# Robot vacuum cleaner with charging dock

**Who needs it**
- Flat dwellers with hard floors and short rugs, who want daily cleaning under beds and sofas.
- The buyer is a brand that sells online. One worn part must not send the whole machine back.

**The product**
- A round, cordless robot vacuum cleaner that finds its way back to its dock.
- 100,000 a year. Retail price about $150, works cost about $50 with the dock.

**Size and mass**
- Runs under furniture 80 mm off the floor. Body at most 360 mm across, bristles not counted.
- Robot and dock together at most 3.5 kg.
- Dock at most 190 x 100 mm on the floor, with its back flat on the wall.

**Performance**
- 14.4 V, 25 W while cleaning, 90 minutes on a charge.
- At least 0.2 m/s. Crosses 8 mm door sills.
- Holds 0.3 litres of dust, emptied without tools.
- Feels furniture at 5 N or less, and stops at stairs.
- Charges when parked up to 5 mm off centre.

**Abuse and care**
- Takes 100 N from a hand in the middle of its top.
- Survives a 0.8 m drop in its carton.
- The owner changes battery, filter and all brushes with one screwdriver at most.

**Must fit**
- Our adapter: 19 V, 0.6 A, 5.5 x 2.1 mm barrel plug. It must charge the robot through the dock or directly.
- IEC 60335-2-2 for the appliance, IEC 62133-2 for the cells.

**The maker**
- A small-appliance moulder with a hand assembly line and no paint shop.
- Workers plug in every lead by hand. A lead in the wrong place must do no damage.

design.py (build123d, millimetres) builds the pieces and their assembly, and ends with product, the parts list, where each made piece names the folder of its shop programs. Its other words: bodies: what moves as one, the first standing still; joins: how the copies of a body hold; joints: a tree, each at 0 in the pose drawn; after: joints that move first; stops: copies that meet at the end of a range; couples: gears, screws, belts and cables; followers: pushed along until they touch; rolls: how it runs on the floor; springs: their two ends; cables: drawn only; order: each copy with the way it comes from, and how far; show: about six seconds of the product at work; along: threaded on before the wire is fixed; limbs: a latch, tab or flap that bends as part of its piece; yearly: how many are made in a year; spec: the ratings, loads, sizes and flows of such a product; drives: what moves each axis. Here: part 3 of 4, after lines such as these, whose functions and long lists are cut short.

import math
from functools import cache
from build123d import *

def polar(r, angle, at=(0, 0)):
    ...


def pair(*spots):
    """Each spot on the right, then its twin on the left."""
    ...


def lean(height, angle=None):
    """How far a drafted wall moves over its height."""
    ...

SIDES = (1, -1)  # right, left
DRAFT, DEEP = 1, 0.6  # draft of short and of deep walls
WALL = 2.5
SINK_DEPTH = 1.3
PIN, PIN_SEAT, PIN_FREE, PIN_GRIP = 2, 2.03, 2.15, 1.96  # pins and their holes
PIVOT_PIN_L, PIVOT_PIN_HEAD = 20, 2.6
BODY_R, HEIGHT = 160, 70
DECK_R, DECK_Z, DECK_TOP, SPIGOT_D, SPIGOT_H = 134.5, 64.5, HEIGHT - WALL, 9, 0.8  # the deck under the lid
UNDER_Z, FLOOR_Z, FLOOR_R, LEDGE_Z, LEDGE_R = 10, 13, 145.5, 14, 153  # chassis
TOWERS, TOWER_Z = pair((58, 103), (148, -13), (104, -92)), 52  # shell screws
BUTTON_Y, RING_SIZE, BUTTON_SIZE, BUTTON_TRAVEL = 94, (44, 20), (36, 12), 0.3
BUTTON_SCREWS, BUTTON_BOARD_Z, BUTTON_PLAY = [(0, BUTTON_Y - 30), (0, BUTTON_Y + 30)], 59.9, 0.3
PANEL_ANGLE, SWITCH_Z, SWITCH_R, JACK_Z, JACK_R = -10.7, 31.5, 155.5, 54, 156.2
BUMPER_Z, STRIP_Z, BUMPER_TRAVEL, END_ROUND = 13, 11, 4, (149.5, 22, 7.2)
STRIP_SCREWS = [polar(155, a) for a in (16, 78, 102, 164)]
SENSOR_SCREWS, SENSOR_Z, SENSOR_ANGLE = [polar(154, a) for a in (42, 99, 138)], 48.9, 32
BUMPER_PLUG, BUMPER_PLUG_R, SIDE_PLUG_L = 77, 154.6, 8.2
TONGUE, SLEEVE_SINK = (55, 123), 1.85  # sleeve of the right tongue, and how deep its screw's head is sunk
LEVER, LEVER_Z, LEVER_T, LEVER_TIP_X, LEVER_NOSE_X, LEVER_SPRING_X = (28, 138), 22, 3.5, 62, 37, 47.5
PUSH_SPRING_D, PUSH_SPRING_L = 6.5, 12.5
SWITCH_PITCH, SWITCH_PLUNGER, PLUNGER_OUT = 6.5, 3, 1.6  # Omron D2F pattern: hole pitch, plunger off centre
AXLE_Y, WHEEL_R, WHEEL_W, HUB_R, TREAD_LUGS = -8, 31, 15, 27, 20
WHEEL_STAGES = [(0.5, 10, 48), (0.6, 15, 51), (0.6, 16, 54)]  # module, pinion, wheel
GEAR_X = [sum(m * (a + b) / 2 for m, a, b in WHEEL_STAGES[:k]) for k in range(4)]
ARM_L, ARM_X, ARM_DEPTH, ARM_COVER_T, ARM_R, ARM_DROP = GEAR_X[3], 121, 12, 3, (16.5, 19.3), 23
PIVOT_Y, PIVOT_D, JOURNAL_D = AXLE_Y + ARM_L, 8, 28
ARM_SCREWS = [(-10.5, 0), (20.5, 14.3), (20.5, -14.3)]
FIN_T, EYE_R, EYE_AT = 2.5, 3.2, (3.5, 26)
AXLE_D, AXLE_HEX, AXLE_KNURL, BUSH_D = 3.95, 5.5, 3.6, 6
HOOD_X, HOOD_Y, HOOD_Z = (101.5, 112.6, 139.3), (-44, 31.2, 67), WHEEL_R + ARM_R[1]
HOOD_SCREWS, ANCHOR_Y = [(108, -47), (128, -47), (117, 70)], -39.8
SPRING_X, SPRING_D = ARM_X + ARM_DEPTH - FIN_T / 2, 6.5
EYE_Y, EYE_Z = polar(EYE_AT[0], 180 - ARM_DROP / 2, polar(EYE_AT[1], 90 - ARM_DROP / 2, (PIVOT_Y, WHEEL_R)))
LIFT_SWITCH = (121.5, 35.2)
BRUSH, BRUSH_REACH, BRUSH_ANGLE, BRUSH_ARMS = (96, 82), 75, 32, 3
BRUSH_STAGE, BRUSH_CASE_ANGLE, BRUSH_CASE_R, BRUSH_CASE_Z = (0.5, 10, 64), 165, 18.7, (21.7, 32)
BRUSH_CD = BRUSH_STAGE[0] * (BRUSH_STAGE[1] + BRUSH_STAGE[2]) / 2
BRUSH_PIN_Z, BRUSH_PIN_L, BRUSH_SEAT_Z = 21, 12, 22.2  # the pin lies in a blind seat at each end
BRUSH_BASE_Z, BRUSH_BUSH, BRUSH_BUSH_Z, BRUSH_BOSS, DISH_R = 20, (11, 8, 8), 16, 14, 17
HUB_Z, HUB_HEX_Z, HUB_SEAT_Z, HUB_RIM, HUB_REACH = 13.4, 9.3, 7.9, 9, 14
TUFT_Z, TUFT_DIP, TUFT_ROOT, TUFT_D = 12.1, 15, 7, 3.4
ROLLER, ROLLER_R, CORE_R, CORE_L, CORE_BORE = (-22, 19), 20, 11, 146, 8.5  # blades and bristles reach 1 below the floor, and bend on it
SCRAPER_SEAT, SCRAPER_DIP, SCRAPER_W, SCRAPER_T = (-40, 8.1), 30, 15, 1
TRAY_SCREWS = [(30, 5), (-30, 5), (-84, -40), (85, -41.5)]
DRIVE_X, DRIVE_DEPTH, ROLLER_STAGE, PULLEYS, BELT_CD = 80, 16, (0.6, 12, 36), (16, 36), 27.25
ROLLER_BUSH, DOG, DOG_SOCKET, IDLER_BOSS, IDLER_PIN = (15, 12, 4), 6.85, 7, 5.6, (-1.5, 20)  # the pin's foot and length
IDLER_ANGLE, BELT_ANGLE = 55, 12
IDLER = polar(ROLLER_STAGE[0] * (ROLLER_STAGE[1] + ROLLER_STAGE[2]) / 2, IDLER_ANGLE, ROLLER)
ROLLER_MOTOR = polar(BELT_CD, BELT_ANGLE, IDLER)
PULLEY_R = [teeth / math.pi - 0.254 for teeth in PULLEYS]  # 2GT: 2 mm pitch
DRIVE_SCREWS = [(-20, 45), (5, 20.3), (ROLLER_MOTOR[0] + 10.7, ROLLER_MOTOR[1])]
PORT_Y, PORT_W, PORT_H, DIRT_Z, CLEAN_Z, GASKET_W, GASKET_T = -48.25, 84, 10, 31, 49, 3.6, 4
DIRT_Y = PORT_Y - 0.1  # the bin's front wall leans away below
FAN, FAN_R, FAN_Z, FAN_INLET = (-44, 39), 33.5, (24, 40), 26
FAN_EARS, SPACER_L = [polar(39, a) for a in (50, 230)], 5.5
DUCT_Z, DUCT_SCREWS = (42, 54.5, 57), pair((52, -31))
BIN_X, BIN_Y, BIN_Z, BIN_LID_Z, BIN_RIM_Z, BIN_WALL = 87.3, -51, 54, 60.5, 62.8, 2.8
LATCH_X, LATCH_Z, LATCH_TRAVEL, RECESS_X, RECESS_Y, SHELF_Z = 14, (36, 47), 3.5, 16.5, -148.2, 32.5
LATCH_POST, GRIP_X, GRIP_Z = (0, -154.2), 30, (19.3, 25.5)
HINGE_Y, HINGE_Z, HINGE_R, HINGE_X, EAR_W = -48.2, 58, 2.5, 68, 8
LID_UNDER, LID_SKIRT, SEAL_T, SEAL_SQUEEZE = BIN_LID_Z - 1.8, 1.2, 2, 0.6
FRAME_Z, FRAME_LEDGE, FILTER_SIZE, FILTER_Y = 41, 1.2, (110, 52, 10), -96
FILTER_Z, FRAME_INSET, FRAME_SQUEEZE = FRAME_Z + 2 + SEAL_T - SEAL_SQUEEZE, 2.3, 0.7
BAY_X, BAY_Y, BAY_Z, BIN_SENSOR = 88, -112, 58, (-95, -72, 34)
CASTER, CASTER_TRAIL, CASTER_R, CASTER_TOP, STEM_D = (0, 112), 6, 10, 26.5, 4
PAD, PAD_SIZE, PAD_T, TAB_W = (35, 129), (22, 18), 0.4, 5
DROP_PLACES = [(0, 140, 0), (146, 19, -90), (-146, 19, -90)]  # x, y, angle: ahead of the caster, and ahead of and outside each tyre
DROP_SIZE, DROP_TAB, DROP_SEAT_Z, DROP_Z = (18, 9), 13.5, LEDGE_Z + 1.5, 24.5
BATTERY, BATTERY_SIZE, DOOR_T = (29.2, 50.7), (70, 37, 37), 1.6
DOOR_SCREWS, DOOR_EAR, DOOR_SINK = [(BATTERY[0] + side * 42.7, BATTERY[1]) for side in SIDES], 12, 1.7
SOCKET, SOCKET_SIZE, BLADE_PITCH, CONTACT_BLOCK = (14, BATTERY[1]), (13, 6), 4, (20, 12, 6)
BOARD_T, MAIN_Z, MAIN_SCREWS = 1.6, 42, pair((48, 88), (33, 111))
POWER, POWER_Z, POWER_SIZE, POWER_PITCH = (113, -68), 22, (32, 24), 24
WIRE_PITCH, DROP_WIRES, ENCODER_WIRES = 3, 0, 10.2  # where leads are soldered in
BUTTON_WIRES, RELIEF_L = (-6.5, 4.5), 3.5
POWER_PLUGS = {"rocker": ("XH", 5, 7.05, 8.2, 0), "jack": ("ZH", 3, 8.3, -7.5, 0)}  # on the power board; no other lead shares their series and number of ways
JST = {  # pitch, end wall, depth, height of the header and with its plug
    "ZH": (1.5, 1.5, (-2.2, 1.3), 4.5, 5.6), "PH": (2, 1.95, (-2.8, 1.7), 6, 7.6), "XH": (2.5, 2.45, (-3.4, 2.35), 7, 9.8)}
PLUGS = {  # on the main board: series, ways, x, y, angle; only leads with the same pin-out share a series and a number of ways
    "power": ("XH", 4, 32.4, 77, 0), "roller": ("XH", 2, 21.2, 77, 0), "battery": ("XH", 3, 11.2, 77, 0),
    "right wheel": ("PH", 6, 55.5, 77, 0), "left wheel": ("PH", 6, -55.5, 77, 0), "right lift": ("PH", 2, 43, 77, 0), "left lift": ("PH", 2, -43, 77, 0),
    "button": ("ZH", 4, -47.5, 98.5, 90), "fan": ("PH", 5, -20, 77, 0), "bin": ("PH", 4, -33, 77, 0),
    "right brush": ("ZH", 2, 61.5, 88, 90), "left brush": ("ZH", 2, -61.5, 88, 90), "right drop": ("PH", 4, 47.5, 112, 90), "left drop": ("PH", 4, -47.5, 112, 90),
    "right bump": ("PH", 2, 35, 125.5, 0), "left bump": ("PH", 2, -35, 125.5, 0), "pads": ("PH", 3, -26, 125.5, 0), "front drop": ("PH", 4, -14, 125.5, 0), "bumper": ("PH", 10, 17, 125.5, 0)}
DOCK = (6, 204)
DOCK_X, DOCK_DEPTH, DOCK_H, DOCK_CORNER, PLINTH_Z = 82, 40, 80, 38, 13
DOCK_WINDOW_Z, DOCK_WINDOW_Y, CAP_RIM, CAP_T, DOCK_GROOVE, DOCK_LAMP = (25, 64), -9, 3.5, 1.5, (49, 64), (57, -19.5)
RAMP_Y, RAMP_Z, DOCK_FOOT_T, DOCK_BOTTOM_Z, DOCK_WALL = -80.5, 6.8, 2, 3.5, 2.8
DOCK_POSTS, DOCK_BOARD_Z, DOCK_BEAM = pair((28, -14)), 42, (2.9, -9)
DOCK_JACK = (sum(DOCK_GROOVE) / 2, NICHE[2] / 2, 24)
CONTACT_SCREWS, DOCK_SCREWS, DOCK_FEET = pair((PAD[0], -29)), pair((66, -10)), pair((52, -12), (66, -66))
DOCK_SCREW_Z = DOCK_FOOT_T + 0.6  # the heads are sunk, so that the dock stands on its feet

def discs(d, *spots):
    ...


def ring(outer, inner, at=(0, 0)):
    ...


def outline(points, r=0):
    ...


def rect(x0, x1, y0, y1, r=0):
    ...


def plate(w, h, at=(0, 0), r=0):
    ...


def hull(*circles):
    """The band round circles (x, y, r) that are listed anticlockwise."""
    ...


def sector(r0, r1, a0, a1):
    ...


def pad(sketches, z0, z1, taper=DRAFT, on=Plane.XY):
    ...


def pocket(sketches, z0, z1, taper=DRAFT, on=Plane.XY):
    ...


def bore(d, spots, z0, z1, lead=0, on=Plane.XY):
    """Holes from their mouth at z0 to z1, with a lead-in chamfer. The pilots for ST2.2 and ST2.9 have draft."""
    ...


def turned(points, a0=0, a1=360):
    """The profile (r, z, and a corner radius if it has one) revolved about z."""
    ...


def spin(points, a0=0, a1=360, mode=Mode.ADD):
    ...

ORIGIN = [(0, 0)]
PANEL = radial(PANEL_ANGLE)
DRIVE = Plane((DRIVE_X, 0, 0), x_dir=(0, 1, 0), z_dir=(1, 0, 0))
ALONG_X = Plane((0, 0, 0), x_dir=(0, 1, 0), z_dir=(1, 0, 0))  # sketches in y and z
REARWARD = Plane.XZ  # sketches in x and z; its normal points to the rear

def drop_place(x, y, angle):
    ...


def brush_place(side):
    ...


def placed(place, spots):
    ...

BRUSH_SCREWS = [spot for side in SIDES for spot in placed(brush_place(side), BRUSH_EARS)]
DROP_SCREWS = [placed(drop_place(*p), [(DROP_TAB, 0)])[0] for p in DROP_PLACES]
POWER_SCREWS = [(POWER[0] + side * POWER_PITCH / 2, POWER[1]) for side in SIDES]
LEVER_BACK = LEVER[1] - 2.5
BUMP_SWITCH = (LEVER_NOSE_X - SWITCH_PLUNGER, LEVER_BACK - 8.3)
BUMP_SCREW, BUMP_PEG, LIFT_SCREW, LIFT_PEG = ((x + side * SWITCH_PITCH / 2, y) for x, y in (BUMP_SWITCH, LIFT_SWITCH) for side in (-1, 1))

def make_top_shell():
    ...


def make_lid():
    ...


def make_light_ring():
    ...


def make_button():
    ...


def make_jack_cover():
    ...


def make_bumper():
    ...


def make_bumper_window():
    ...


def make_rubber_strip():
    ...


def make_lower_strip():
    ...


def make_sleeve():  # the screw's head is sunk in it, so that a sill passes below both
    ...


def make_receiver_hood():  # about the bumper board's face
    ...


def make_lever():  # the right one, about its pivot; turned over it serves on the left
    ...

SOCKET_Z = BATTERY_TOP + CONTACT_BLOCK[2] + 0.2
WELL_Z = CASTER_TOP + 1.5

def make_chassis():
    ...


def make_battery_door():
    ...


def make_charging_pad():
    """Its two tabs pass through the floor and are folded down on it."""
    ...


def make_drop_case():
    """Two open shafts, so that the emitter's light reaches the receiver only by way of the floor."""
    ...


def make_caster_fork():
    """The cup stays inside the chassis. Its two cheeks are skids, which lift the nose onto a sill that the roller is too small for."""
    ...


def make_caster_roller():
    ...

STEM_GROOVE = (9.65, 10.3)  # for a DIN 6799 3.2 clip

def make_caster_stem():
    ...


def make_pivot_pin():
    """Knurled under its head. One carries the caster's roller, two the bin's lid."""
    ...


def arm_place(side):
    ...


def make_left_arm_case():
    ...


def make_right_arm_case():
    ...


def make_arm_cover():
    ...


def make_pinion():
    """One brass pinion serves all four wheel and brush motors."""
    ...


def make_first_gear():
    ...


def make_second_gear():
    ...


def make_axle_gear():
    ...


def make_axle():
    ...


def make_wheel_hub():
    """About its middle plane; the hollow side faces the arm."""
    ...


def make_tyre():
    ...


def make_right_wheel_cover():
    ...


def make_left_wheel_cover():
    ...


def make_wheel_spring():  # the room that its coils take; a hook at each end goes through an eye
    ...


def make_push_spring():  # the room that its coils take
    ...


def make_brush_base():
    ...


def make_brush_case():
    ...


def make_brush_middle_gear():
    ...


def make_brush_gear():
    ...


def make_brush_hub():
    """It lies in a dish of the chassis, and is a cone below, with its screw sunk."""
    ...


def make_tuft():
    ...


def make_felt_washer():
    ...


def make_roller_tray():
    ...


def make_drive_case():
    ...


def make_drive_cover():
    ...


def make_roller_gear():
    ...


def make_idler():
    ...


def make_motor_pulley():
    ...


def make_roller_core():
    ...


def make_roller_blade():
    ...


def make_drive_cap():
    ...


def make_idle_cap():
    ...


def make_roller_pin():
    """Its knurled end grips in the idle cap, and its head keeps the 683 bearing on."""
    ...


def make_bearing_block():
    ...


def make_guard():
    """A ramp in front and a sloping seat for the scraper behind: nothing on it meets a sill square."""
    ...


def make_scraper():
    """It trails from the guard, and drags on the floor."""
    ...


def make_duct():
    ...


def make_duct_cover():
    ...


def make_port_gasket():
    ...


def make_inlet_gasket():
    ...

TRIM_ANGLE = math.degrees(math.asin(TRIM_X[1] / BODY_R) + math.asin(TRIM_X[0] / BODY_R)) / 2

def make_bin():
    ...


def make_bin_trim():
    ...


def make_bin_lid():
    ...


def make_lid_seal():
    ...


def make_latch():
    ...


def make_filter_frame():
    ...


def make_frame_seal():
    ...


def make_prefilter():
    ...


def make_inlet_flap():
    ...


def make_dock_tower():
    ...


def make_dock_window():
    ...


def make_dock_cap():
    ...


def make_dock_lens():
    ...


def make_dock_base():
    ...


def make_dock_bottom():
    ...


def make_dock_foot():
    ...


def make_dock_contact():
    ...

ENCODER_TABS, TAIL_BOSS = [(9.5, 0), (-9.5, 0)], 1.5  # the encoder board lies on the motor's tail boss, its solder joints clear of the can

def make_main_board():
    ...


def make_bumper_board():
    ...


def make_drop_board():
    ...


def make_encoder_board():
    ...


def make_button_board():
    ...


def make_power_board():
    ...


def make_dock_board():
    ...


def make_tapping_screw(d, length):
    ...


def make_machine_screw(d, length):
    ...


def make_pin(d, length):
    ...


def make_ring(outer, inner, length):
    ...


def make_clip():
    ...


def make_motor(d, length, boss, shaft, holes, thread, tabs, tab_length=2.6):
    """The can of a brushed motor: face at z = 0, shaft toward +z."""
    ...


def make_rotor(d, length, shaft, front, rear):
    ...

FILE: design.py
@cache
def make_blower():
    low, top = FAN_Z
    with BuildPart() as p:
        pad(discs(2 * FAN_R) + rect(0, FAN_R, -FAN_R, -14), low, top, 0)
        pad([hull((*ear, 5.2), (ear[0] * 0.8, ear[1] * 0.8, 5.2)) for ear in FAN_EARS], low, low + 2, 0)
        pocket(discs(2 * FAN_R - 3) + rect(0, FAN_R + 1, 1.5 - FAN_R, -15.5), low + 1.5, top - 1.5, 0)
        pad(discs(32), low, low - 10, 0)
        bore(FAN_INLET, ORIGIN, top, top - 2)
        bore(3.1, ORIGIN, low + 2, low - 8)
        bore(6, FAN_EARS, low, low + 2)
    return p.part


@cache
def make_impeller():
    low, top = FAN_Z
    with BuildPart() as p:
        pad(discs(3), low - 7.9, low + 3, 0)
        pad(discs(54), low + 2.3, low + 3.5, 0)
        with PolarLocations(0, 9):
            pad(Pos(13, 8) * sector(12, 13, -75, 15) & discs(53), low + 3.5, top - 3.4, 0)
        pad(ring(54, FAN_INLET), top - 3.4, top - 2.2, 0)
    return p.part


@cache
def make_grommet():
    with BuildPart() as p:
        spin([(2, 0), (4.2, 0), (4.2, 2), (3, 2), (3, 4), (4.2, 4), (4.2, 6), (2, 6)])
    return p.part


@cache
def make_belt():
    with BuildPart() as p:
        band = lambda more: hull((*IDLER, PULLEY_R[1] + more), (*ROLLER_MOTOR, PULLEY_R[0] + more))
        pad(band(0.7) - band(0.02), 8, 14, 0)  # its teeth are left off
    return p.part


@cache
def make_battery():
    """Its spring contacts lie in a block on top of the cells."""
    w, d, h = BATTERY_SIZE
    x, top = SOCKET[0] - BATTERY[0], h + CONTACT_BLOCK[2]
    with BuildPart() as p:
        pad(plate(d, h, (0, h / 2), 9), -w / 2, w / 2, 0, ALONG_X)
        pad(plate(*CONTACT_BLOCK[:2], (x, 0), 1), h, top, 0)
        chamfer(p.edges().group_by(Axis.Z)[-1], 0.6)
        pocket([plate(0.6, 5, (x + k * BLADE_PITCH, 0)) for k in (-1, 0, 1)], top, top - 5.2, 0)
    return p.part

@cache
def make_battery_socket():
    """About the face of its flange; the blades point down into the pack."""
    w, d = SOCKET_SIZE
    with BuildPart() as p:
        pad(plate(w + 3, d + 2), 0, 1, 0)
        pad(plate(w, d), 1, 4, 0)
        pad([outline([(side * (d / 2 - 0.1), 2.55), (side * (d / 2 + 0.6), 2.55), (side * (d / 2 - 0.1), 4)]) for side in SIDES], -3, 3, 0, ALONG_X)
        pad([plate(0.6, 4, (k * BLADE_PITCH, 0)) for k in (-1, 0, 1)], -5, 5.2, 0)
    return p.part


@cache
def make_microswitch():
    """Lying flat about its mounting holes; the plunger points to +y."""
    with BuildPart() as p:
        pad(rect(-6.4, 6.4, -1.5, 5), -2.9, 2.9, 0)
        pad([plate(0.9, 3.5, (x, -3.25)) for x in (-5.08, 0, 5.08)], -0.2, 0.2, 0)
        bore(2.1, pair((SWITCH_PITCH / 2, 0)), -3, 3)
        pocket(rect(SWITCH_PLUNGER - 0.7, SWITCH_PLUNGER + 0.7, 2, 5), -1.5, 1.5, 0)
    return p.part


@cache
def make_plunger():
    with BuildPart() as p:
        pad(rect(SWITCH_PLUNGER - 0.6, SWITCH_PLUNGER + 0.6, 3.3, 5 + PLUNGER_OUT, 0.5), -1.4, 1.4, 0)
    return p.part


@cache
def make_tact_switch():
    with BuildPart() as p:
        pad(plate(6, 6), 0, 2.4, 0)
        bore(3.1, ORIGIN, 2.4, 0.9)
    return p.part


@cache
def make_tact_stem():
    with BuildPart() as p:
        pad(discs(3), 0.9 + BUTTON_TRAVEL, 3.1, 0)
    return p.part


@cache
def make_rocker_switch():
    with BuildPart() as p:
        pad(plate(10.5, 15, r=0.5), 0, 1.4, 0)
        pad(plate(8.5, 13), 0, -9, 0)
        pad(outline([(-5, 1.4), (5, 1.4), (5, 3.9), (0, 2.3), (-5, 1.9)]), -3.3, 3.3, 0, ALONG_X)
        pad([outline([(side * 6.4, -2.1), (side * 7, -2.1), (side * 6.4, -6)]) for side in SIDES], -1.5, 1.5, 0, ALONG_X)
        pad([plate(3, 0.5, (0, y)) for y in (0, 5)], -9, -12.5, 0)
    return p.part


@cache
def make_jack():
    """Snap-in socket for a 5.5 x 2.1 barrel plug."""
    with BuildPart() as p:
        spin([(0, -7.5), (2.8, -7.5), (2.8, 1.4), (5, 1.4), (5, 0), (3.95, 0), (3.95, -10), (0, -10)])
        pad(discs(2), -7.5, -0.5, 0)
        pad([outline([(side * 3.7, -3), (side * 4.4, -3), (side * 3.7, -7)]) for side in SIDES], -1, 1, 0, ALONG_X)
        pad([plate(2, 0.4, (0, y)) for y in (-2, 2)], -10, -13, 0)
    return p.part


@cache
def make_plug(series, ways):
    """JST header with its keyed plug, about the middle of its row of pins."""
    pitch, end, (back, front), header, height = JST[series]
    half = (ways - 1) * pitch / 2 + end
    with BuildPart() as p:
        pad(rect(-half, half, back, front), 0, header, 0)
        pad(rect(0.35 - half, half - 0.35, back + 0.4, front - 0.4), header, height, 0)
        pad(plate(1.2, 1, (0, front)), 2.5, height, 0)
    return p.part


@cache
def make_side_plug(ways):
    """Side-entry JST PH header with its keyed plug, about the middle of its row of pins; the lead leaves toward -y."""
    pitch, end = JST["PH"][:2]
    half = (ways - 1) * pitch / 2 + end
    with BuildPart() as p:
        pad(rect(-half, half, -6.25, 1.35), 0, 4.8, 0)
        pad(rect(0.35 - half, half - 0.35, -SIDE_PLUG_L, -6.25), 0.3, 4.5, 0)
    return p.part


@cache
def make_filter():
    w, d, h = FILTER_SIZE
    with BuildPart() as p:
        pad(plate(w, d), 0, h, 0)
        with GridLocations(5, 0, 20, 1):
            pocket(plate(3.6, d - 5), h, 1, 8)
    return p.part


@cache
def make_bristle_strip():
    with BuildPart() as p:
        pad(rect(6.5, 8.7, -2, 2), -CORE_L / 2, CORE_L / 2, 0)
        tuft = Rot(0, 90, 0) * turned([(0, 8.7), (0.95, 8.7), (0.95, CORE_R + 0.1), (1.7, ROLLER_R), (0, ROLLER_R)])
        with Locations(*((0, 0, 5 * k) for k in range(-14, 15))):
            add(tuft)
    return p.part


@cache
def make_outer_ring():
    with BuildPart() as p:
        spin([(2.75, 0), (3.5, 0), (3.5, 3), (2.75, 3), (2.75, 2.7), (2.18, 2.7), (2.18, 0.3), (2.75, 0.3)])  # with the balls and shields
    return p.part


def plug_places(*kind):
    return [Pos(x, y, MAIN_Z + BOARD_T) * Rot(0, 0, angle) for series, ways, x, y, angle in PLUGS.values() if (series, ways) == kind]


# Where the pieces stand

def down(spots, z, on=Location()):
    """Screws that point down, the faces under their heads at z."""
    return [on * Pos(*spot, z) for spot in spots]


def up(spots, z, on=Location()):
    return [on * Pos(*spot, z) * Rot(180, 0, 0) for spot in spots]


def turned_over(spot, z):
    """On the right as drawn, on the left upside down."""
    return [Pos(side * spot[0], spot[1], z) * Rot(0, 90 - 90 * side, 0) for side in SIDES]


WHEEL_MOTOR, BRUSH_MOTOR, ROLLER_MOTOR_SIZE = (24.4, 30.8), (32, 19.5), (27.7, 38)  # 370, 500 and 385 cans
ARMS, BRUSH_CASES, DROPS = [arm_place(side) for side in SIDES], [brush_place(side) for side in SIDES], [drop_place(*p) for p in DROP_PLACES]
BRUSH_TEETH = round((BRUSH_ANGLE + 240 - BRUSH_CASE_ANGLE) * BRUSH_STAGE[2] / 360)
BRUSHES = [brush_place(side) * Rot(0, 0, side * BRUSH_TEETH * 360 / BRUSH_STAGE[2]) for side in SIDES]
BRUSH_MOTORS = [case * Pos(0, 0, BRUSH_CASE_Z[1]) * Rot(180, 0, 0) for case in BRUSH_CASES]
ENCODERS = [arm * Pos(0, 0, -WHEEL_MOTOR[1] - TAIL_BOSS) * Rot(180, 0, 90 - 90 * side) for arm, side in zip(ARMS, SIDES)]
ON_DRIVE, ON_DOCK, ON_PANEL, ON_REAR = DRIVE.location, Pos(*DOCK), PANEL.location, REARWARD.location
ON_ROLLER = ALONG_X.location * Pos(*ROLLER) * Rot(0, 0, IDLER_ANGLE)
ROLLER_END = Plane((-CORE_L / 2, *ROLLER), x_dir=(0, -1, 0), z_dir=(-1, 0, 0)).location
LEVER_MID, FORWARD = LEVER_Z + LEVER_T / 2, Rot(-90, 0, 0)
BUMP_SWITCHES, LIFT_SWITCHES = turned_over(BUMP_SWITCH, LEVER_MID), turned_over(LIFT_SWITCH, HOOD_Z + 2 + 2.9)
FAN_SCREWS = [(FAN[0] + u, FAN[1] + v) for u, v in FAN_EARS]
ENCODER_LEADS = [(side * (ARM_X - WHEEL_MOTOR[1] - TAIL_BOSS - BOARD_T), *polar(ENCODER_WIRES, 90 - 27 * k, (PIVOT_Y, WHEEL_R))) for side in SIDES for k in SIDES]
ON_BUMPER_PLUG = Rot(0, 0, BUMPER_PLUG - 90) * Pos(0, BUMPER_PLUG_R, SENSOR_Z - BOARD_T) * Rot(0, 180, 0)
ON_POWER_PLUGS = {name: Pos(POWER[0] + x, POWER[1] + y, POWER_Z + BOARD_T) * Rot(0, 0, angle) for name, (_, _, x, y, angle) in POWER_PLUGS.items()}
ON_DOCK_JACK = ON_DOCK * Pos(*DOCK_JACK) * Rot(0, 0, 90)
FLAP_Z = DIRT_Z + 0.5
FLAP_Y = BIN_Y - BIN_WALL - lean(BIN_Z - FLAP_Z)

if __name__ == "__main__":
    assembly = Compound(children=[
        make_chassis(),  # Chassis-1
        make_top_shell(),  # Top shell-1
        make_lid(),  # Lid-1
        *[at * make_tapping_screw(2.9, 9.5) for at in up(TOWERS, TOWER_Z - WALL)],  # Shell screw
        Pos(0, BUTTON_Y, DECK_TOP - 1.5) * make_light_ring(),  # Light ring-1
        Pos(0, BUTTON_Y, DECK_TOP - 1.5) * make_button(),  # Button-1
        Pos(0, BUTTON_Y, BUTTON_BOARD_Z) * make_button_board(),  # Button board-1
        Pos(0, BUTTON_Y, BUTTON_BOARD_Z + BOARD_T) * make_tact_switch(),  # Tact switch-1
        Pos(0, BUTTON_Y, BUTTON_BOARD_Z + BOARD_T) * make_tact_stem(),  # Tact stem-1
        *[at * make_tapping_screw(2.2, 6.5) for at in up(BUTTON_SCREWS, BUTTON_BOARD_Z)],  # Button board screw
        ON_PANEL * Pos(0, SWITCH_Z, SWITCH_R) * make_rocker_switch(),  # Rocker switch-1
        ON_PANEL * Pos(0, JACK_Z, JACK_R) * make_jack(),  # Jack-1
        ON_PANEL * Pos(0, JACK_Z, JACK_R + 1.4) * make_jack_cover(),  # Jack cover-1

        make_bumper(),  # Bumper-1
        make_bumper_window(),  # Bumper window-1
        make_rubber_strip(),  # Rubber strip-1
        make_lower_strip(),  # Lower strip-1
        *[at * make_tapping_screw(2.2, 6.5) for at in up(STRIP_SCREWS, STRIP_Z)],  # Strip screw
        Pos(0, 0, SENSOR_Z) * Rot(0, 180, 0) * make_bumper_board(),  # Bumper board-1
        *[at * make_tapping_screw(2.2, 6.5) for at in up(SENSOR_SCREWS, SENSOR_Z - BOARD_T)],  # Bumper board screw
        Pos(0, 0, SENSOR_Z - BOARD_T) * make_receiver_hood(),  # Receiver hood-1
        ON_BUMPER_PLUG * make_side_plug(10),  # Bumper plug-1
        *[at * make_sleeve() for at in down(pair(TONGUE), STRIP_Z - 1.4)],  # Sleeve
        *[at * make_tapping_screw(2.2, 6.5) for at in up(pair(TONGUE), STRIP_Z - 1.4 + SLEEVE_SINK)],  # Sleeve screw
        *[at * make_lever() for at in turned_over(LEVER, LEVER_MID)],  # Lever
        *[at * make_ring(6, 2.7, 0.5) for at in down(pair(LEVER), LEVER_Z + LEVER_T + 0.2)],  # Lever washer
        *[at * make_tapping_screw(2.2, 6.5) for at in down(pair(LEVER), LEVER_Z + LEVER_T + 0.7)],  # Lever screw
        *[at * FORWARD * make_push_spring() for at in down(pair((LEVER_SPRING_X, LEVER_BACK - PUSH_SPRING_L)), LEVER_MID)],  # Push spring
        *[at * make_microswitch() for at in BUMP_SWITCHES + LIFT_SWITCHES],  # Microswitch
        *[at * make_plunger() for at in BUMP_SWITCHES + LIFT_SWITCHES],  # Plunger
        *[at * make_tapping_screw(2, 10) for at in down(pair(BUMP_SCREW), LEVER_MID + 2.9) + down(pair(LIFT_SCREW), HOOD_Z + 7.8)],  # Switch screw

        ARMS[0] * make_right_arm_case(),  # Right arm case-1
        ARMS[1] * make_left_arm_case(),  # Left arm case-1
        *[arm * make_arm_cover() for arm in ARMS],  # Arm cover
        *[at * make_tapping_screw(2.2, 6.5) for arm in ARMS for at in down(ARM_SCREWS, ARM_DEPTH + ARM_COVER_T - 1.85, arm)],  # Arm screw
        *[arm * make_motor(*WHEEL_MOTOR, 6.4, 2, 17, 3, ENCODER_TABS[0][0], 4) for arm in ARMS],  # Wheel motor
        *[arm * make_rotor(*WHEEL_MOTOR, 2, 7.2, 7.5) for arm in ARMS],  # Wheel rotor
        *[at * make_machine_screw(3, 5) for arm in ARMS for at in down([(0, 8.5), (0, -8.5)], 2, arm)],  # Wheel motor screw
        *[at * make_encoder_board() for at in ENCODERS],  # Encoder board
        *[at * Pos(0, 0, 3.4) * make_ring(14, 1.95, 2.6) for at in ENCODERS],  # Encoder magnet
        *[Pos(*lead_end) * Rot(0, -math.copysign(90, lead_end[0]), 0) * make_ring(3, 1.4, RELIEF_L) for lead_end in ENCODER_LEADS],  # Cable sleeve
        *[arm * Pos(0, 0, 2.4) * make_pinion() for arm in ARMS],  # Pinion
        *[arm * Pos(x, 0, 0) * make_pin(PIN, 14) for arm in ARMS for x in GEAR_X[1:3]],  # Gear pin
        *[arm * Pos(GEAR_X[1], 0, 0) * make_first_gear() for arm in ARMS],  # First gear
        *[arm * Pos(GEAR_X[2], 0, 0) * make_second_gear() for arm in ARMS],  # Second gear
        *[arm * Pos(ARM_L, 0, 0) * make_axle_gear() for arm in ARMS],  # Axle gear
        *[arm * Pos(ARM_L, 0, 0) * make_axle() for arm in ARMS],  # Axle
        *[arm * Pos(ARM_L, 0, z) * make_ring(BUSH_D, 4, 5) for arm in ARMS for z in (-3, 10)],  # Axle bush
        *[arm * Pos(ARM_L, 0, -1 - WHEEL_W / 2) * make_wheel_hub() for arm in ARMS],  # Wheel hub
        *[arm * Pos(ARM_L, 0, -1 - WHEEL_W / 2) * make_tyre() for arm in ARMS],  # Tyre
        make_right_wheel_cover(),  # Right wheel cover-1
        make_left_wheel_cover(),  # Left wheel cover-1
        *[at * make_tapping_screw(2.9, 9.5) for at in up(pair(*HOOD_SCREWS), UNDER_Z + SINK_DEPTH)],  # Wheel cover screw
        *[at * FORWARD * make_wheel_spring() for at in down(pair((SPRING_X, ANCHOR_Y + EYE_R)), EYE_Z)],  # Wheel spring

        Pos(*CASTER) * make_caster_fork(),  # Caster fork-1
        Pos(*CASTER, CASTER_TOP) * make_caster_stem(),  # Caster stem-1
        Pos(*CASTER, CASTER_TOP + STEM_GROOVE[0]) * make_clip(),  # Caster clip-1
        ALONG_X.location * Pos(CASTER[1] - CASTER_TRAIL, CASTER_R) * make_caster_roller(),  # Caster roller-1
        ALONG_X.location * Pos(CASTER[1] - CASTER_TRAIL, CASTER_R, 9.9) * make_pivot_pin(),  # Pivot pin-1

        *[case * make_brush_base() for case in BRUSH_CASES],  # Brush base
        *[case * Pos(0, 0, BRUSH_BUSH_Z) * make_ring(*BRUSH_BUSH) for case in BRUSH_CASES],  # Brush bush
        *[case * make_brush_case() for case in BRUSH_CASES],  # Brush case
        *[at * make_tapping_screw(2.2, 9.5) for at in up(BRUSH_SCREWS, BRUSH_BASE_Z - 1.7)],  # Brush case screw
        *[at * make_motor(*BRUSH_MOTOR, 6.4, 2, 19, 2, 11) for at in BRUSH_MOTORS],  # Brush motor
        *[at * make_rotor(*BRUSH_MOTOR, 2, 6, 1.4) for at in BRUSH_MOTORS],  # Brush rotor
        *[at * make_machine_screw(2, 4) for motor in BRUSH_MOTORS for at in down([(0, 9.5), (0, -9.5)], 2, motor)],  # Brush motor screw
        *[at * Pos(0, 0, 1.3) * make_pinion() for at in BRUSH_MOTORS],  # Pinion
        *[case * Pos(BRUSH_CD, 0, BRUSH_PIN_Z) * make_pin(PIN, BRUSH_PIN_L) for case in BRUSH_CASES],  # Brush pin
        *[case * Pos(BRUSH_CD, 0, 0) * make_brush_middle_gear() for case in BRUSH_CASES],  # Brush middle gear
        *[at * make_brush_gear() for at in BRUSHES],  # Brush gear
        *[at * Pos(0, 0, HUB_Z + 0.05) * make_felt_washer() for at in BRUSHES],  # Felt washer
        *[at * make_brush_hub() for at in BRUSHES],  # Brush hub
        *[at * Rot(0, 0, arm * 360 / BRUSH_ARMS) * make_tuft() for at in BRUSHES for arm in range(BRUSH_ARMS)],  # Tuft
        *[at * make_tapping_screw(2.2, 6.5) for at in up(pair(BRUSH), HUB_SEAT_Z)],  # Brush screw

        make_roller_tray(),  # Roller tray-1
        *[at * make_tapping_screw(2.9, 9.5) for at in up(TRAY_SCREWS, UNDER_Z + SINK_DEPTH)],  # Tray screw
        ON_DRIVE * make_drive_case(),  # Drive case-1
        ON_DRIVE * make_drive_cover(),  # Drive cover-1
        *[at * make_tapping_screw(2.9, 25) for at in down(DRIVE_SCREWS[:2], DRIVE_DEPTH + 2, ON_DRIVE)],  # Drive screw
        *[at * make_tapping_screw(2.9, 9.5) for at in down(DRIVE_SCREWS[2:], DRIVE_DEPTH + 2, ON_DRIVE)],  # Drive cover screw
        ON_DRIVE * Pos(*ROLLER_MOTOR) * make_motor(*ROLLER_MOTOR_SIZE, 10, 2.3, 16, 2.5, 10),  # Roller motor-1
        ON_DRIVE * Pos(*ROLLER_MOTOR) * make_rotor(*ROLLER_MOTOR_SIZE, 2.3, 14, 1.4),  # Roller rotor-1
        *[at * make_machine_screw(2.5, 5) for at in down([polar(8, a, ROLLER_MOTOR) for a in (90, 270)], 2, ON_DRIVE)],  # Roller motor screw
        ON_DRIVE * Pos(*ROLLER_MOTOR) * make_motor_pulley(),  # Motor pulley-1
        ON_DRIVE * make_belt(),  # Belt-1
        ON_DRIVE * Pos(*IDLER, IDLER_PIN[0]) * make_pin(PIN, IDLER_PIN[1]),  # Idler pin-1
        ON_DRIVE * Pos(*IDLER) * Rot(0, 0, IDLER_ANGLE + 180) * make_idler(),  # Idler pulley-1
        ON_DRIVE * Pos(*ROLLER, -2) * make_ring(*ROLLER_BUSH),  # Roller bush-1
        ON_DRIVE * Pos(*ROLLER) * Rot(0, 0, IDLER_ANGLE) * make_roller_gear(),  # Roller gear-1
        ON_ROLLER * make_roller_core(),  # Roller core-1
        *[ON_ROLLER * Rot(0, 0, a) * make_roller_blade() for a in (0, 180)],  # Roller blade
        *[ON_ROLLER * Rot(0, 0, a) * make_bristle_strip() for a in (90, 270)],  # Bristle strip
        ON_ROLLER * Pos(0, 0, CORE_L / 2) * make_drive_cap(),  # Drive cap-1
        ON_ROLLER * Pos(0, 0, -CORE_L / 2) * Rot(180, 0, 0) * make_idle_cap(),  # Idle cap-1
        ROLLER_END * make_roller_pin(),  # Roller pin-1
        ROLLER_END * Pos(0, 0, 7) * make_ring(4.3, 3, 3),  # Inner ring-1
        ROLLER_END * Pos(0, 0, 7) * make_outer_ring(),  # Outer ring-1
        ROLLER_END * make_bearing_block(),  # Bearing block-1
        make_guard(),  # Guard-1
        Pos(0, *SCRAPER_SEAT) * Rot(SCRAPER_DIP, 0, 0) * Pos(0, -SCRAPER_W / 2, -SCRAPER_T) * make_scraper(),  # Scraper-1

        Pos(*FAN) * make_blower(),  # Blower-1
        Pos(*FAN) * make_impeller(),  # Impeller-1
        *[at * make_grommet() for at in down(FAN_SCREWS, FAN_Z[0] - 2)],  # Grommet
        *[at * make_ring(4, 3.2, SPACER_L) for at in down(FAN_SCREWS, FAN_Z[0] - 2)],  # Blower spacer
        *[at * make_tapping_screw(2.9, 13) for at in down(FAN_SCREWS, FAN_Z[0] - 2 + SPACER_L)],  # Blower screw
        make_duct(),  # Duct-1
        make_duct_cover(),  # Duct cover-1
        *[at * make_tapping_screw(2.9, 9.5) for at in down(DUCT_SCREWS, DUCT_Z[2])],  # Duct screw
        Pos(*FAN, DUCT_Z[0] - 3) * make_inlet_gasket(),  # Inlet gasket-1
        *[ON_REAR * Pos(0, z, -y) * make_port_gasket() for y, z in ((DIRT_Y, DIRT_Z), (PORT_Y, CLEAN_Z))],  # Port gasket

        make_bin(),  # Bin-1
        *[Rot(0, 0, side * TRIM_ANGLE) * make_bin_trim() for side in SIDES],  # Bin trim
        make_bin_lid(),  # Bin lid-1
        Pos(0, 0, LID_UNDER - SEAL_T) * make_lid_seal(),  # Lid seal-1
        *[Pos(side * (HINGE_X + PIVOT_PIN_L / 2), HINGE_Y, HINGE_Z) * Rot(0, side * 90, 0) * make_pivot_pin() for side in SIDES],  # Pivot pin
        make_latch(),  # Latch-1
        Pos(*LATCH_POST, SHELF_Z) * make_push_spring(),  # Push spring-3
        Pos(*LATCH_POST, SHELF_Z - 2.5) * make_ring(6, 2.7, 0.5),  # Latch washer-1
        *[at * make_tapping_screw(2.2, 6.5) for at in up([LATCH_POST], SHELF_Z - 2.5)],  # Latch screw
        make_filter_frame(),  # Filter frame-1
        Pos(0, 0, FRAME_Z) * make_frame_seal(),  # Frame seal-1
        Pos(0, FILTER_Y, FRAME_Z + 2) * make_prefilter(),  # Prefilter-1
        Pos(0, FILTER_Y, FILTER_Z) * make_filter(),  # Filter-1
        ON_REAR * Pos(0, FLAP_Z, -FLAP_Y) * Rot(-DEEP, 0, 0) * make_inlet_flap(),  # Inlet flap-1

        Pos(*BATTERY, UNDER_Z + DOOR_T) * make_battery(),  # Battery-1
        Pos(*SOCKET, SOCKET_Z) * make_battery_socket(),  # Battery socket-1
        make_battery_door(),  # Battery door-1
        *[at * make_tapping_screw(2.2, 6.5) for at in up(DOOR_SCREWS, UNDER_Z + DOOR_SINK)],  # Door screw
        Pos(0, 0, MAIN_Z) * make_main_board(),  # Main board-1
        *[at * make_tapping_screw(2.9, 9.5) for at in down(MAIN_SCREWS, MAIN_Z + BOARD_T)],  # Main board screw
        *[at * make_plug("PH", 2) for at in plug_places("PH", 2)],  # Two-way plug
        *[at * make_plug("PH", 3) for at in plug_places("PH", 3)],  # Three-way plug
        *[at * make_plug("PH", 4) for at in plug_places("PH", 4)],  # Four-way plug
        *[at * make_plug("PH", 5) for at in plug_places("PH", 5)],  # Five-way plug
        *[at * make_plug("PH", 6) for at in plug_places("PH", 6)],  # Six-way plug
        *[at * make_plug("PH", 10) for at in plug_places("PH", 10)],  # Ten-way plug
        *[at * make_plug("ZH", 2) for at in plug_places("ZH", 2)],  # Brush plug
        *[at * make_plug("ZH", 4) for at in plug_places("ZH", 4)],  # Button plug
        *[at * make_plug("XH", 2) for at in plug_places("XH", 2)],  # Roller plug
        *[at * make_plug("XH", 3) for at in plug_places("XH", 3)],  # Battery plug
        *[at * make_plug("XH", 4) for at in plug_places("XH", 4)],  # Power plug
        Pos(*POWER, POWER_Z) * make_power_board(),  # Power board-1
        ON_POWER_PLUGS["rocker"] * make_plug("XH", 5),  # Rocker plug-1
        ON_POWER_PLUGS["jack"] * make_plug("ZH", 3),  # Jack plug-1
        *[at * make_tapping_screw(2.9, 9.5) for at in down(POWER_SCREWS, POWER_Z + BOARD_T)],  # Power board screw
        *[at * Pos(0, 0, DROP_Z) * make_drop_case() for at in DROPS],  # Drop sensor case
        *[at * Pos(0, 0, DROP_Z + BOARD_T) * Rot(180, 0, 0) * make_drop_board() for at in DROPS],  # Infrared board
        ALONG_X.location * Pos(*BIN_SENSOR[1:], BIN_SENSOR[0] - BOARD_T) * make_drop_board(),  # Infrared board-4
        *[at * make_tapping_screw(2.2, 6.5) for at in down(DROP_SCREWS, DROP_Z + BOARD_T)],  # Drop sensor screw
        *[at * make_charging_pad() for at in down(pair(PAD), UNDER_Z)],  # Charging pad

        ON_DOCK * make_dock_base(),  # Dock base-1
        ON_DOCK * make_dock_tower(),  # Dock tower-1
        ON_DOCK * make_dock_window(),  # Dock window-1
        ON_DOCK * make_dock_cap(),  # Dock cap-1
        ON_DOCK * Pos(*DOCK_LAMP, DOCK_H - CAP_T) * make_dock_lens(),  # Dock lens-1
        ON_DOCK * Pos(0, 0, DOCK_BOARD_Z) * make_dock_board(),  # Dock board-1
        ON_DOCK_JACK * make_jack(),  # Jack-2
        *[at * make_tapping_screw(2.9, 13) for at in up(DOCK_POSTS, DOCK_BOARD_Z - 2, ON_DOCK)],  # Dock tower screw
        *[ON_DOCK * Pos(side * PAD[0], 0, DOCK_BOTTOM_Z) * make_dock_contact() for side in SIDES],  # Dock contact
        ON_DOCK * make_dock_bottom(),  # Dock bottom-1
        *[at * make_tapping_screw(2.2, 6.5) for at in up(CONTACT_SCREWS + DOCK_SCREWS, DOCK_SCREW_Z, ON_DOCK)],  # Dock bottom screw
        *[at * make_dock_foot() for at in down(DOCK_FEET, 0, ON_DOCK)],  # Dock foot
    ])


# The product

def copies(name, *numbers):
    return [f"{name}-{n}" for n in numbers]


def made(material, finish, **more):
    return {"material": material, "finish": finish, **more}


def bought(name, finish, grams, **more):
    return {"bought": name, "finish": finish, "grams": grams, **more}


def motor_face(thread, pitch, holes):
    return [{"male": False, "d": thread, "pitch": pitch, "from": [0, side * holes / 2, 0], "to": [0, side * holes / 2, -3.5]} for side in SIDES]


GREY, BLACK, ORANGE, WHITE, SMOKE = "#414b55 plastic", "#1d1f22 plastic", "#f28c28 plastic", "#ecebe4 plastic", "#15141a plastic"
POM, SHELL = "acetal (POM)", "PC-ABS V0"
WHEEL_MOTOR_NAME, BRUSH_MOTOR_NAME = "brushed DC motor RF-370, 12 V 2 W, 4500 rpm, double shaft, knurled", "brushed DC motor RF-500, 12 V 1 W, 5600 rpm, knurled shaft"
ROLLER_MOTOR_NAME, BLOWER_NAME = "brushed DC motor RS-385, 14.4 V 6 W, 7600 rpm, knurled shaft", "brushless DC blower motor with impeller and driver, 14.4 V 12 W, 14000 rpm"
MICROSWITCH_NAME, TACT_NAME = "subminiature microswitch 12.8 x 6.5 x 5.8, long-travel plunger, 30 V 0.1 A", "tact switch 6 x 6 x 3.1, 12 V 50 mA"
PLUG_RATINGS = {"ZH": "50 V 1 A", "PH": "100 V 2 A", "XH": "250 V 3 A"}
PLUG_PIECES = {("PH", 2): "Two-way plug", ("PH", 3): "Three-way plug", ("PH", 4): "Four-way plug", ("PH", 5): "Five-way plug", ("PH", 6): "Six-way plug", ("PH", 10): "Ten-way plug",
               ("ZH", 2): "Brush plug", ("ZH", 4): "Button plug", ("XH", 2): "Roller plug", ("XH", 3): "Battery plug", ("XH", 4): "Power plug"}
PLUG_COPIES = {name: f"{PLUG_PIECES[p[:2]]}-{[n for n, q in PLUGS.items() if q[:2] == p[:2]].index(name) + 1}" for name, p in PLUGS.items()}

MADE = {
    "Chassis": made(SHELL, BLACK), "Top shell": made(SHELL, GREY), "Lid": made(SHELL, GREY),
    "Light ring": made("PC", "#b4b4e0 plastic"), "Button": made("PC", "#9a9ea8 plastic"), "Jack cover": made("TPE", "#2e2c30 plastic"),
    "Bumper": made(SHELL, GREY), "Bumper window": made("PC", SMOKE), "Rubber strip": made("rubber EPDM", "#46505a rubber"), "Lower strip": made(SHELL, "#343b43 plastic"),
    "Receiver hood": made(SHELL, BLACK), "Sleeve": made(POM, WHITE), "Lever": made(POM, WHITE), "Push spring": made("stainless steel 304", "stainless steel"),
    "Right arm case": made(SHELL, BLACK), "Left arm case": made(SHELL, BLACK), "Arm cover": made(SHELL, BLACK),
    "Pinion": made("brass C360", "brass"), "First gear": made(POM, WHITE), "Second gear": made("PA6", WHITE), "Axle gear": made(POM, WHITE),
    "Axle": made("cold-heading steel C10C", "nickel"), "Wheel hub": made(SHELL, BLACK), "Tyre": made("TPE", "#55585c rubber"),
    "Right wheel cover": made(SHELL, BLACK), "Left wheel cover": made(SHELL, BLACK), "Wheel spring": made("spring steel", "steel"),
    "Caster fork": made(POM, BLACK), "Caster stem": made("cold-heading steel C10C", "nickel"), "Caster roller": made("PA6", WHITE),
    "Pivot pin": made("stainless steel 304", "stainless steel"), "Roller pin": made("cold-heading steel C10C", "nickel"),
    "Brush base": made(SHELL, BLACK), "Brush case": made(SHELL, BLACK), "Brush middle gear": made("PA6", WHITE), "Brush gear": made(POM, WHITE),
    "Felt washer": made("felt", "grey felt"), "Brush hub": made("PP", BLACK),
    "Roller tray": made(SHELL, BLACK), "Drive case": made("PA6-GF30", BLACK), "Drive cover": made("PA6-GF30", BLACK), "Motor pulley": made(POM, WHITE),
    "Idler pulley": made("PA6", WHITE), "Roller gear": made(POM, WHITE), "Roller core": made(SHELL, ORANGE), "Roller blade": made("TPE", "#55585c rubber"),
    "Drive cap": made(SHELL, ORANGE), "Idle cap": made(SHELL, ORANGE), "Bearing block": made(SHELL, BLACK), "Guard": made(SHELL, BLACK), "Scraper": made("rubber EPDM", "black rubber"),
    "Duct": made(SHELL, BLACK), "Duct cover": made(SHELL, BLACK), "Inlet gasket": made("foam", "grey foam"), "Port gasket": made("foam", "grey foam"),

    "Bin": made("PC", "#2b2f35 plastic"), "Bin trim": made("PC", "#e8931c plastic"), "Bin lid": made(SHELL, ORANGE), "Latch": made(POM, ORANGE),
    "Lid seal": made("foam", "grey foam"), "Frame seal": made("foam", "grey foam"),
    "Filter frame": made(SHELL, ORANGE), "Prefilter": made("foam", "grey foam"), "Inlet flap": made("PET", "clear", flexible=True),
    "Battery door": made(SHELL, BLACK), "Drop sensor case": made(SHELL, BLACK), "Charging pad": made("steel DC01", "nickel", set=True),
    "Dock base": made(SHELL, GREY), "Dock tower": made(SHELL, GREY), "Dock window": made("PC", SMOKE), "Dock cap": made(SHELL, "#4a5562 plastic"),
    "Dock lens": made("PC", "#b4b4d0 plastic"), "Dock contact": made("phosphor bronze", "nickel", flexible=True), "Dock bottom": made(SHELL, GREY), "Dock foot": made("rubber EPDM", "black rubber"),
    **{name: made("FR4", "green") for name in ("Main board", "Bumper board", "Button board", "Encoder board", "Infrared board", "Power board", "Dock board")}}

STANDARD = {
    "TAPPING 2.9x9.5": ["Shell screw", "Wheel cover screw", "Tray screw", "Drive cover screw", "Duct screw", "Main board screw", "Power board screw"],
    "TAPPING 2.2x6.5": ["Button board screw", "Strip screw", "Sleeve screw", "Bumper board screw", "Lever screw", "Arm screw", "Brush screw", "Latch screw", "Door screw", "Drop sensor screw", "Dock bottom screw"],
    "TAPPING 2x10": ["Switch screw"], "TAPPING 2.2x9.5": ["Brush case screw"], "TAPPING 2.9x13": ["Blower screw", "Dock tower screw"], "TAPPING 2.9x25": ["Drive screw"],
    "ISO7045 M3x5": ["Wheel motor screw"], "ISO7045 M2x4": ["Brush motor screw"], "ISO7045 M2.5x5": ["Roller motor screw"],  # these three with a thread-locking patch
    "ISO7089 M2.5": ["Lever washer", "Latch washer"], "ISO2338 2x12": ["Brush pin"], "ISO2338 2x14": ["Gear pin"], "ISO2338 2x20": ["Idler pin"],
    "DIN6799 3.2": ["Caster clip"], "BEARING 683": ["Inner ring", "Outer ring"]}

UNITS = {
    "Wheel motor": bought(WHEEL_MOTOR_NAME, "zinc steel", 37, threads=motor_face(3, 0.5, 17)), "Wheel rotor": bought(WHEEL_MOTOR_NAME, "steel", 16),
    "Brush motor": bought(BRUSH_MOTOR_NAME, "zinc steel", 32, threads=motor_face(2, 0.4, 19)), "Brush rotor": bought(BRUSH_MOTOR_NAME, "steel", 13),
    "Roller motor": bought(ROLLER_MOTOR_NAME, "zinc steel", 54, threads=motor_face(2.5, 0.45, 16)), "Roller rotor": bought(ROLLER_MOTOR_NAME, "steel", 24),
    "Blower": bought(BLOWER_NAME, BLACK, 120), "Impeller": bought(BLOWER_NAME, WHITE, 45),
    "Battery": bought("lithium-ion pack, 4 x 18650, 14.4 V 2600 mAh, with protection board, thermistor and contact block", "#2a6fc9 plastic", 203),
    "Battery socket": bought("snap-in battery connector, 3 blades at 4 mm, 30 V 5 A", BLACK, 1.2),
    "Microswitch": bought(MICROSWITCH_NAME, BLACK, 0.5), "Plunger": bought(MICROSWITCH_NAME, "red plastic", 0.02),
    "Tact switch": bought(TACT_NAME, BLACK, 0.2), "Tact stem": bought(TACT_NAME, BLACK, 0.02),
    "Rocker switch": bought("snap-in rocker switch KCD11, 30 V 3 A", "#3a3c40 plastic", 2), "Jack": bought("snap-in DC jack 5.5 x 2.1, 24 V 2 A", BLACK, 2),
    "Encoder magnet": bought("ferrite encoder magnet disc 14 x 2.6, 12 poles", "dark grey", 1.6),
    "Axle bush": bought("sintered bronze bush 4 x 6 x 5", "bronze", 0.6, material="bronze"), "Roller bush": bought("sintered bronze bush 12 x 15 x 4", "bronze", 1.7, material="bronze"),
    "Brush bush": bought("sintered bronze bush 8 x 11 x 8", "bronze", 2.4, material="bronze"),
    "Belt": bought("toothed belt 108-2GT-6", "black rubber", 0.9, material="rubber"), "Grommet": bought("rubber grommet 4 x 6 x 2", "black rubber", 0.3, material="rubber"),
    "Blower spacer": bought("brass spacer 3.2 x 4 x 5.5", "brass", 0.2, material="brass"), "Cable sleeve": bought("rubber strain-relief sleeve 1.4 x 3 x 3.5", "black rubber", 0.03, material="rubber"),
    "Tuft": bought("tuft of nylon bristles, 70 long", "#8f8d8a plastic", 0.5, material="PA6"),
    "Bristle strip": bought("nylon strip brush, 146 long", BLACK, 3, material="PA6"), "Filter": bought("pleated HEPA filter 110 x 52 x 10", "white paper", 14),
    **{name: bought(f"connector JST {series}, {ways}-way header and plug, {PLUG_RATINGS[series]}", WHITE, 0.15 * ways)
       for (series, ways), name in [*PLUG_PIECES.items(), *((kind[:2], f"{name.title()} plug") for name, kind in POWER_PLUGS.items())]},
    "Bumper plug": bought("connector JST PH, 10-way side-entry header and plug, 100 V 2 A", WHITE, 1.5)}

X, Y, Z = [1, 0, 0], [0, 1, 0], [0, 0, 1]
bodies = {"chassis": ["Chassis-1"]}
joints, couples, joins, stops, followers, springs, drives = [], [], [], [], [], [], []


def joint(name, kind, on, members, at, axis, **more):
    bodies[name] = members
    joints.append({"name": name, "type": kind, "on": on, "moves": name, "at": list(at), "axis": axis, **more})


def mesh(follower, driver, stage, between):
    couples.append({"follows": follower, "drive": driver, "ratio": -stage[2] / stage[1], "between": between})


def put(what, way=None, travel=90, **more):
    step = {"put": [what] if isinstance(what, str) else what, **more}
    return {**step, "from": list(way), "travel": travel} if way else step


def group(name, *steps):
    return {"group": name, "steps": list(steps)}


ABOVE, BELOW, RIGHT, LEFT, FRONT, REAR = (0, 0, 1), (0, 0, -1), (1, 0, 0), (-1, 0, 0), (0, 1, 0), (0, -1, 0)
order = []

joint("bumper", "slide", "chassis", ["Bumper-1", "Bumper window-1", "Rubber strip-1", "Lower strip-1", "Bumper board-1", *copies("Strip screw", 1, 2, 3, 4), *copies("Bumper board screw", 1, 2, 3),
                                     "Receiver hood-1", "Bumper plug-1"],
      (0, BODY_R, BUMPER_Z), Y, range=[-BUMPER_TRAVEL, 0])  # a knock from the side also tilts it in its slots, which tells left from right
stops += [{"joint": "bumper", "at": end, "between": ["Lower strip-1", "Sleeve-1"]} for end in (-BUMPER_TRAVEL, 0)]

for n, (side, hand) in enumerate(zip(SIDES, ("right", "left")), 1):
    one, two, three = (lambda name: f"{name}-{n}"), (lambda name: copies(name, 2 * n - 1, 2 * n)), (lambda name: copies(name, 3 * n - 2, 3 * n - 1, 3 * n))
    case, cover, out, inward = f"{hand.title()} arm case-1", f"{hand.title()} wheel cover-1", (side, 0, 0), (-side, 0, 0)
    arm, wheel, brush, lever = (f"{hand} {name}" for name in ("arm", "wheel", "brush", "lever"))
    on_arm = lambda k: (side * ARM_X, PIVOT_Y - GEAR_X[k], WHEEL_R)

    # Wheel module: motor, three spur stages, axle, wheel
    joint(arm, "hinge", "chassis", [case, one("Arm cover"), one("Wheel motor"), one("Encoder board"), *three("Arm screw"), *two("Wheel motor screw"), *two("Gear pin"), *two("Axle bush"), *two("Cable sleeve")],
          on_arm(0), X, range=[0, ARM_DROP], lifted=True)
    joint(wheel, "hinge", arm, [one("Axle"), one("Axle gear"), one("Wheel hub"), one("Tyre")], on_arm(3), X)
    joint(f"{hand} second gear", "hinge", arm, [one("Second gear")], on_arm(2), X)
    joint(f"{hand} first gear", "hinge", arm, [one("First gear")], on_arm(1), X)
    joint(f"{wheel} rotor", "hinge", arm, [one("Wheel rotor"), one("Pinion"), one("Encoder magnet")], on_arm(0), X)
    mesh(f"{hand} second gear", wheel, WHEEL_STAGES[2], [one("Second gear"), one("Axle gear")])
    mesh(f"{hand} first gear", f"{hand} second gear", WHEEL_STAGES[1], [one("First gear"), one("Second gear")])
    mesh(f"{wheel} rotor", f"{hand} first gear", WHEEL_STAGES[0], [one("Pinion"), one("First gear")])
    drives.append({"joint": wheel, "by": [one("Wheel motor"), one("Wheel rotor")], "rated": 0.15, "peak": 0.6, "speed": 490})
    stops += [{"joint": arm, "at": end, "between": [case, cover]} for end in (0, ARM_DROP)]
    springs.append({"copy": one("Wheel spring"), "from": ["chassis", [side * SPRING_X, ANCHOR_Y + EYE_R, EYE_Z]], "to": [arm, [side * SPRING_X, EYE_Y - EYE_R, EYE_Z]]})
    joint(f"{hand} lift switch", "slide", "chassis", [f"Plunger-{n + 2}"], (side * (LIFT_SWITCH[0] + SWITCH_PLUNGER), LIFT_SWITCH[1], HOOD_Z + 4.9), Y, range=[-1.3, 0])
    followers.append({"joint": f"{hand} lift switch", "between": [f"Plunger-{n + 2}", case], "toward": 1})
    joins += [[one("Pinion"), one("Wheel rotor"), "press"], [one("Encoder magnet"), one("Wheel rotor"), "press"], [one("Encoder board"), one("Wheel motor"), "solder"],
              [two("Axle bush")[0], case, "press"], [two("Axle bush")[1], one("Arm cover"), "press"],
              [one("Wheel hub"), one("Axle"), "press"], [one("Tyre"), one("Wheel hub"), "overmould"], *([sleeve, one("Encoder board"), "glue"] for sleeve in two("Cable sleeve"))]
    order += [
        group(f"{wheel} motor", put([one("Wheel motor"), one("Wheel rotor")]), put(one("Pinion"), out, 15), put(one("Encoder board"), inward, 15),
              put([one("Encoder magnet"), *two("Cable sleeve")], inward, 15)),
        group(f"{arm} cover", put(one("Arm cover")), put(two("Axle bush")[1], inward, 15)),
        group(wheel, put(one("Wheel hub")), put(one("Tyre"), out, 20)),  # the tyre is moulded on, not pushed on
        group(arm, put(case), put([two("Axle bush")[0], *two("Gear pin")], out, 30), put(f"@{wheel} motor", inward, 30), put(two("Wheel motor screw"), out, 30),
              put([one("First gear"), one("Axle")], out, 40), put(one("Axle gear"), out, 30), put(one("Second gear"), out, 30), put(f"@{arm} cover", out, 20),
              put(three("Arm screw"), out, 20), put(f"@{wheel}", inward, 30))]

    # Side brush: motor, two spur stages, brush
    middle = placed(brush_place(side), [(BRUSH_CD, 0)])[0]
    joint(brush, "hinge", "chassis", [one("Brush gear"), one("Brush hub"), one("Brush screw"), one("Felt washer"), *three("Tuft")], (side * BRUSH[0], BRUSH[1], UNDER_Z), [0, 0, side])
    joint(f"{brush} gear", "hinge", "chassis", [one("Brush middle gear")], (*middle, 18), [0, 0, side])
    joint(f"{brush} rotor", "hinge", "chassis", [one("Brush rotor"), f"Pinion-{n + 2}"], (side * BRUSH[0], BRUSH[1], BRUSH_CASE_Z[1]), [0, 0, side])
    mesh(f"{brush} gear", brush, BRUSH_STAGE, [one("Brush middle gear"), one("Brush gear")])
    mesh(f"{brush} rotor", f"{brush} gear", BRUSH_STAGE, [f"Pinion-{n + 2}", one("Brush middle gear")])
    drives.append({"joint": brush, "by": [one("Brush motor"), one("Brush rotor")], "rated": 0.04, "peak": 0.2, "speed": 820})
    joins += [[f"Pinion-{n + 2}", one("Brush rotor"), "press"], [one("Brush bush"), one("Brush base"), "press"], *([one("Brush hub"), tuft, "overmould"] for tuft in three("Tuft"))]
    order += [
        group(f"{brush} motor", put([one("Brush motor"), one("Brush rotor")]), put(f"Pinion-{n + 2}", BELOW, 15), put(one("Brush case"), BELOW, 20), put(two("Brush motor screw"), BELOW, 20)),
        group(f"{brush} drive", put(one("Brush base")), put([one("Brush pin"), one("Brush bush")], ABOVE, 25), put(one("Brush gear"), ABOVE, 25),
              put(one("Brush middle gear"), ABOVE, 20), put(f"@{brush} motor", ABOVE, 20)),
        # The hub is moulded round the tufts; they are not pushed in
        group(brush, put(one("Brush hub")), *(put(tuft, (BRUSHES[n - 1] * Rot(0, 0, k * 360 / BRUSH_ARMS) * Rot(0, TUFT_DIP, 0)).x_axis.direction, 25) for k, tuft in enumerate(three("Tuft"))))]

    # Bumper lever and its switch
    joint(lever, "hinge", "chassis", [one("Lever")], (side * LEVER[0], LEVER[1], LEVER_MID), [0, 0, side], range=[-7.5, 0])
    joint(f"{hand} bump switch", "slide", "chassis", [one("Plunger")], (side * LEVER_NOSE_X, BUMP_SWITCH[1], LEVER_MID), Y, range=[-1.3, 0])
    followers += [{"joint": lever, "between": [one("Lever"), "Bumper-1"], "toward": 1}, {"joint": f"{hand} bump switch", "between": [one("Plunger"), one("Lever")], "toward": 1}]
    springs.append({"copy": one("Push spring"), "from": ["chassis", [side * LEVER_SPRING_X, LEVER_BACK - PUSH_SPRING_L, LEVER_MID]], "to": [lever, [side * LEVER_SPRING_X, LEVER_BACK, LEVER_MID]]})
    joins += [[one("Bin trim"), "Bin-1", "glue"], [f"Pivot pin-{n + 1}", "Bin lid-1", "press"],
              [one("Charging pad"), "Chassis-1", "stake"]]  # the pad's tabs are folded over, not peened

joint("caster swivel", "hinge", "chassis", ["Caster fork-1", "Caster stem-1", "Caster clip-1", "Pivot pin-1"], (*CASTER, WELL_Z), Z)
joint("caster roller", "hinge", "caster swivel", ["Caster roller-1"], (0, CASTER[1] - CASTER_TRAIL, CASTER_R), X)

joint("roller", "hinge", "chassis", ["Roller gear-1", "Roller core-1", "Drive cap-1", "Idle cap-1", "Roller pin-1", "Inner ring-1", *copies("Roller blade", 1, 2), *copies("Bristle strip", 1, 2)], (DRIVE_X, *ROLLER), X)
joint("roller idler", "hinge", "chassis", ["Idler pulley-1"], (DRIVE_X, *IDLER), X)
joint("roller rotor", "hinge", "chassis", ["Roller rotor-1", "Motor pulley-1"], (DRIVE_X, *ROLLER_MOTOR), X)
mesh("roller idler", "roller", ROLLER_STAGE, ["Idler pulley-1", "Roller gear-1"])
couples.append({"follows": "roller rotor", "drive": "roller idler", "between": ["Motor pulley-1", "Idler pulley-1"], "belt": "Belt-1"})
joint("fan", "hinge", "chassis", ["Impeller-1"], (*FAN, FAN_Z[0]), Z)
drives += [{"joint": "roller", "by": ["Roller motor-1", "Roller rotor-1"], "rated": 0.045, "peak": 0.28, "speed": 6750},
           {"joint": "fan", "by": ["Blower-1", "Impeller-1"], "rated": 0.007, "peak": 0.015, "speed": 84000}]

BIN_PULL, LID_SWING = 230, 270.9  # the bin comes right out, and its lid folds back flat on the front wall
CATCHES_OPEN = {"right catch": 6, "left catch": 6}
joint("bin", "slide", "chassis", ["Bin-1", "Filter frame-1", "Frame seal-1", "Prefilter-1", "Filter-1", "Inlet flap-1", "Push spring-3", *copies("Bin trim", 1, 2)],
      (0, BIN_Y, FLOOR_Z), Y, range=[-BIN_PULL, 0], comes_out=True, after={"latch": -LATCH_TRAVEL})
joint("latch", "slide", "bin", ["Latch-1", "Latch washer-1", "Latch screw-1"], (*LATCH_POST, SHELF_Z), Z, range=[-LATCH_TRAVEL, 0])
joint("bin lid", "hinge", "bin", ["Bin lid-1", "Lid seal-1", *copies("Pivot pin", 2, 3)], (0, HINGE_Y, HINGE_Z), [-1, 0, 0], range=[0, LID_SWING], after={"bin": -BIN_PULL, **CATCHES_OPEN}, holds_by=["Bin lid-1", "Bin-1"],
      lifted=True)  # only the bin is lifted, to be emptied
joint("button", "slide", "chassis", ["Button-1", "Tact stem-1"], (0, BUTTON_Y, HEIGHT), Z, range=[-BUTTON_TRAVEL, BUTTON_PLAY],
      holds_by=["Tact stem-1", "Tact switch-1"])  # the button only lies on the stem, and lifts off it in its play
stops += [{"joint": "bin", "at": 0, "between": ["Bin-1", "Chassis-1"]}, {"joint": "latch", "at": 0, "between": ["Latch washer-1", "Bin-1"]},
          {"joint": "latch", "at": -LATCH_TRAVEL, "between": ["Latch-1", "Bin-1"]}, *({"joint": "bin lid", "at": end, "between": ["Bin lid-1", "Bin-1"]} for end in (0, LID_SWING)),
          {"joint": "button", "at": BUTTON_PLAY, "between": ["Button-1", "Light ring-1"]}, {"joint": "button", "at": -BUTTON_TRAVEL, "between": ["Tact stem-1", "Tact switch-1"]}]
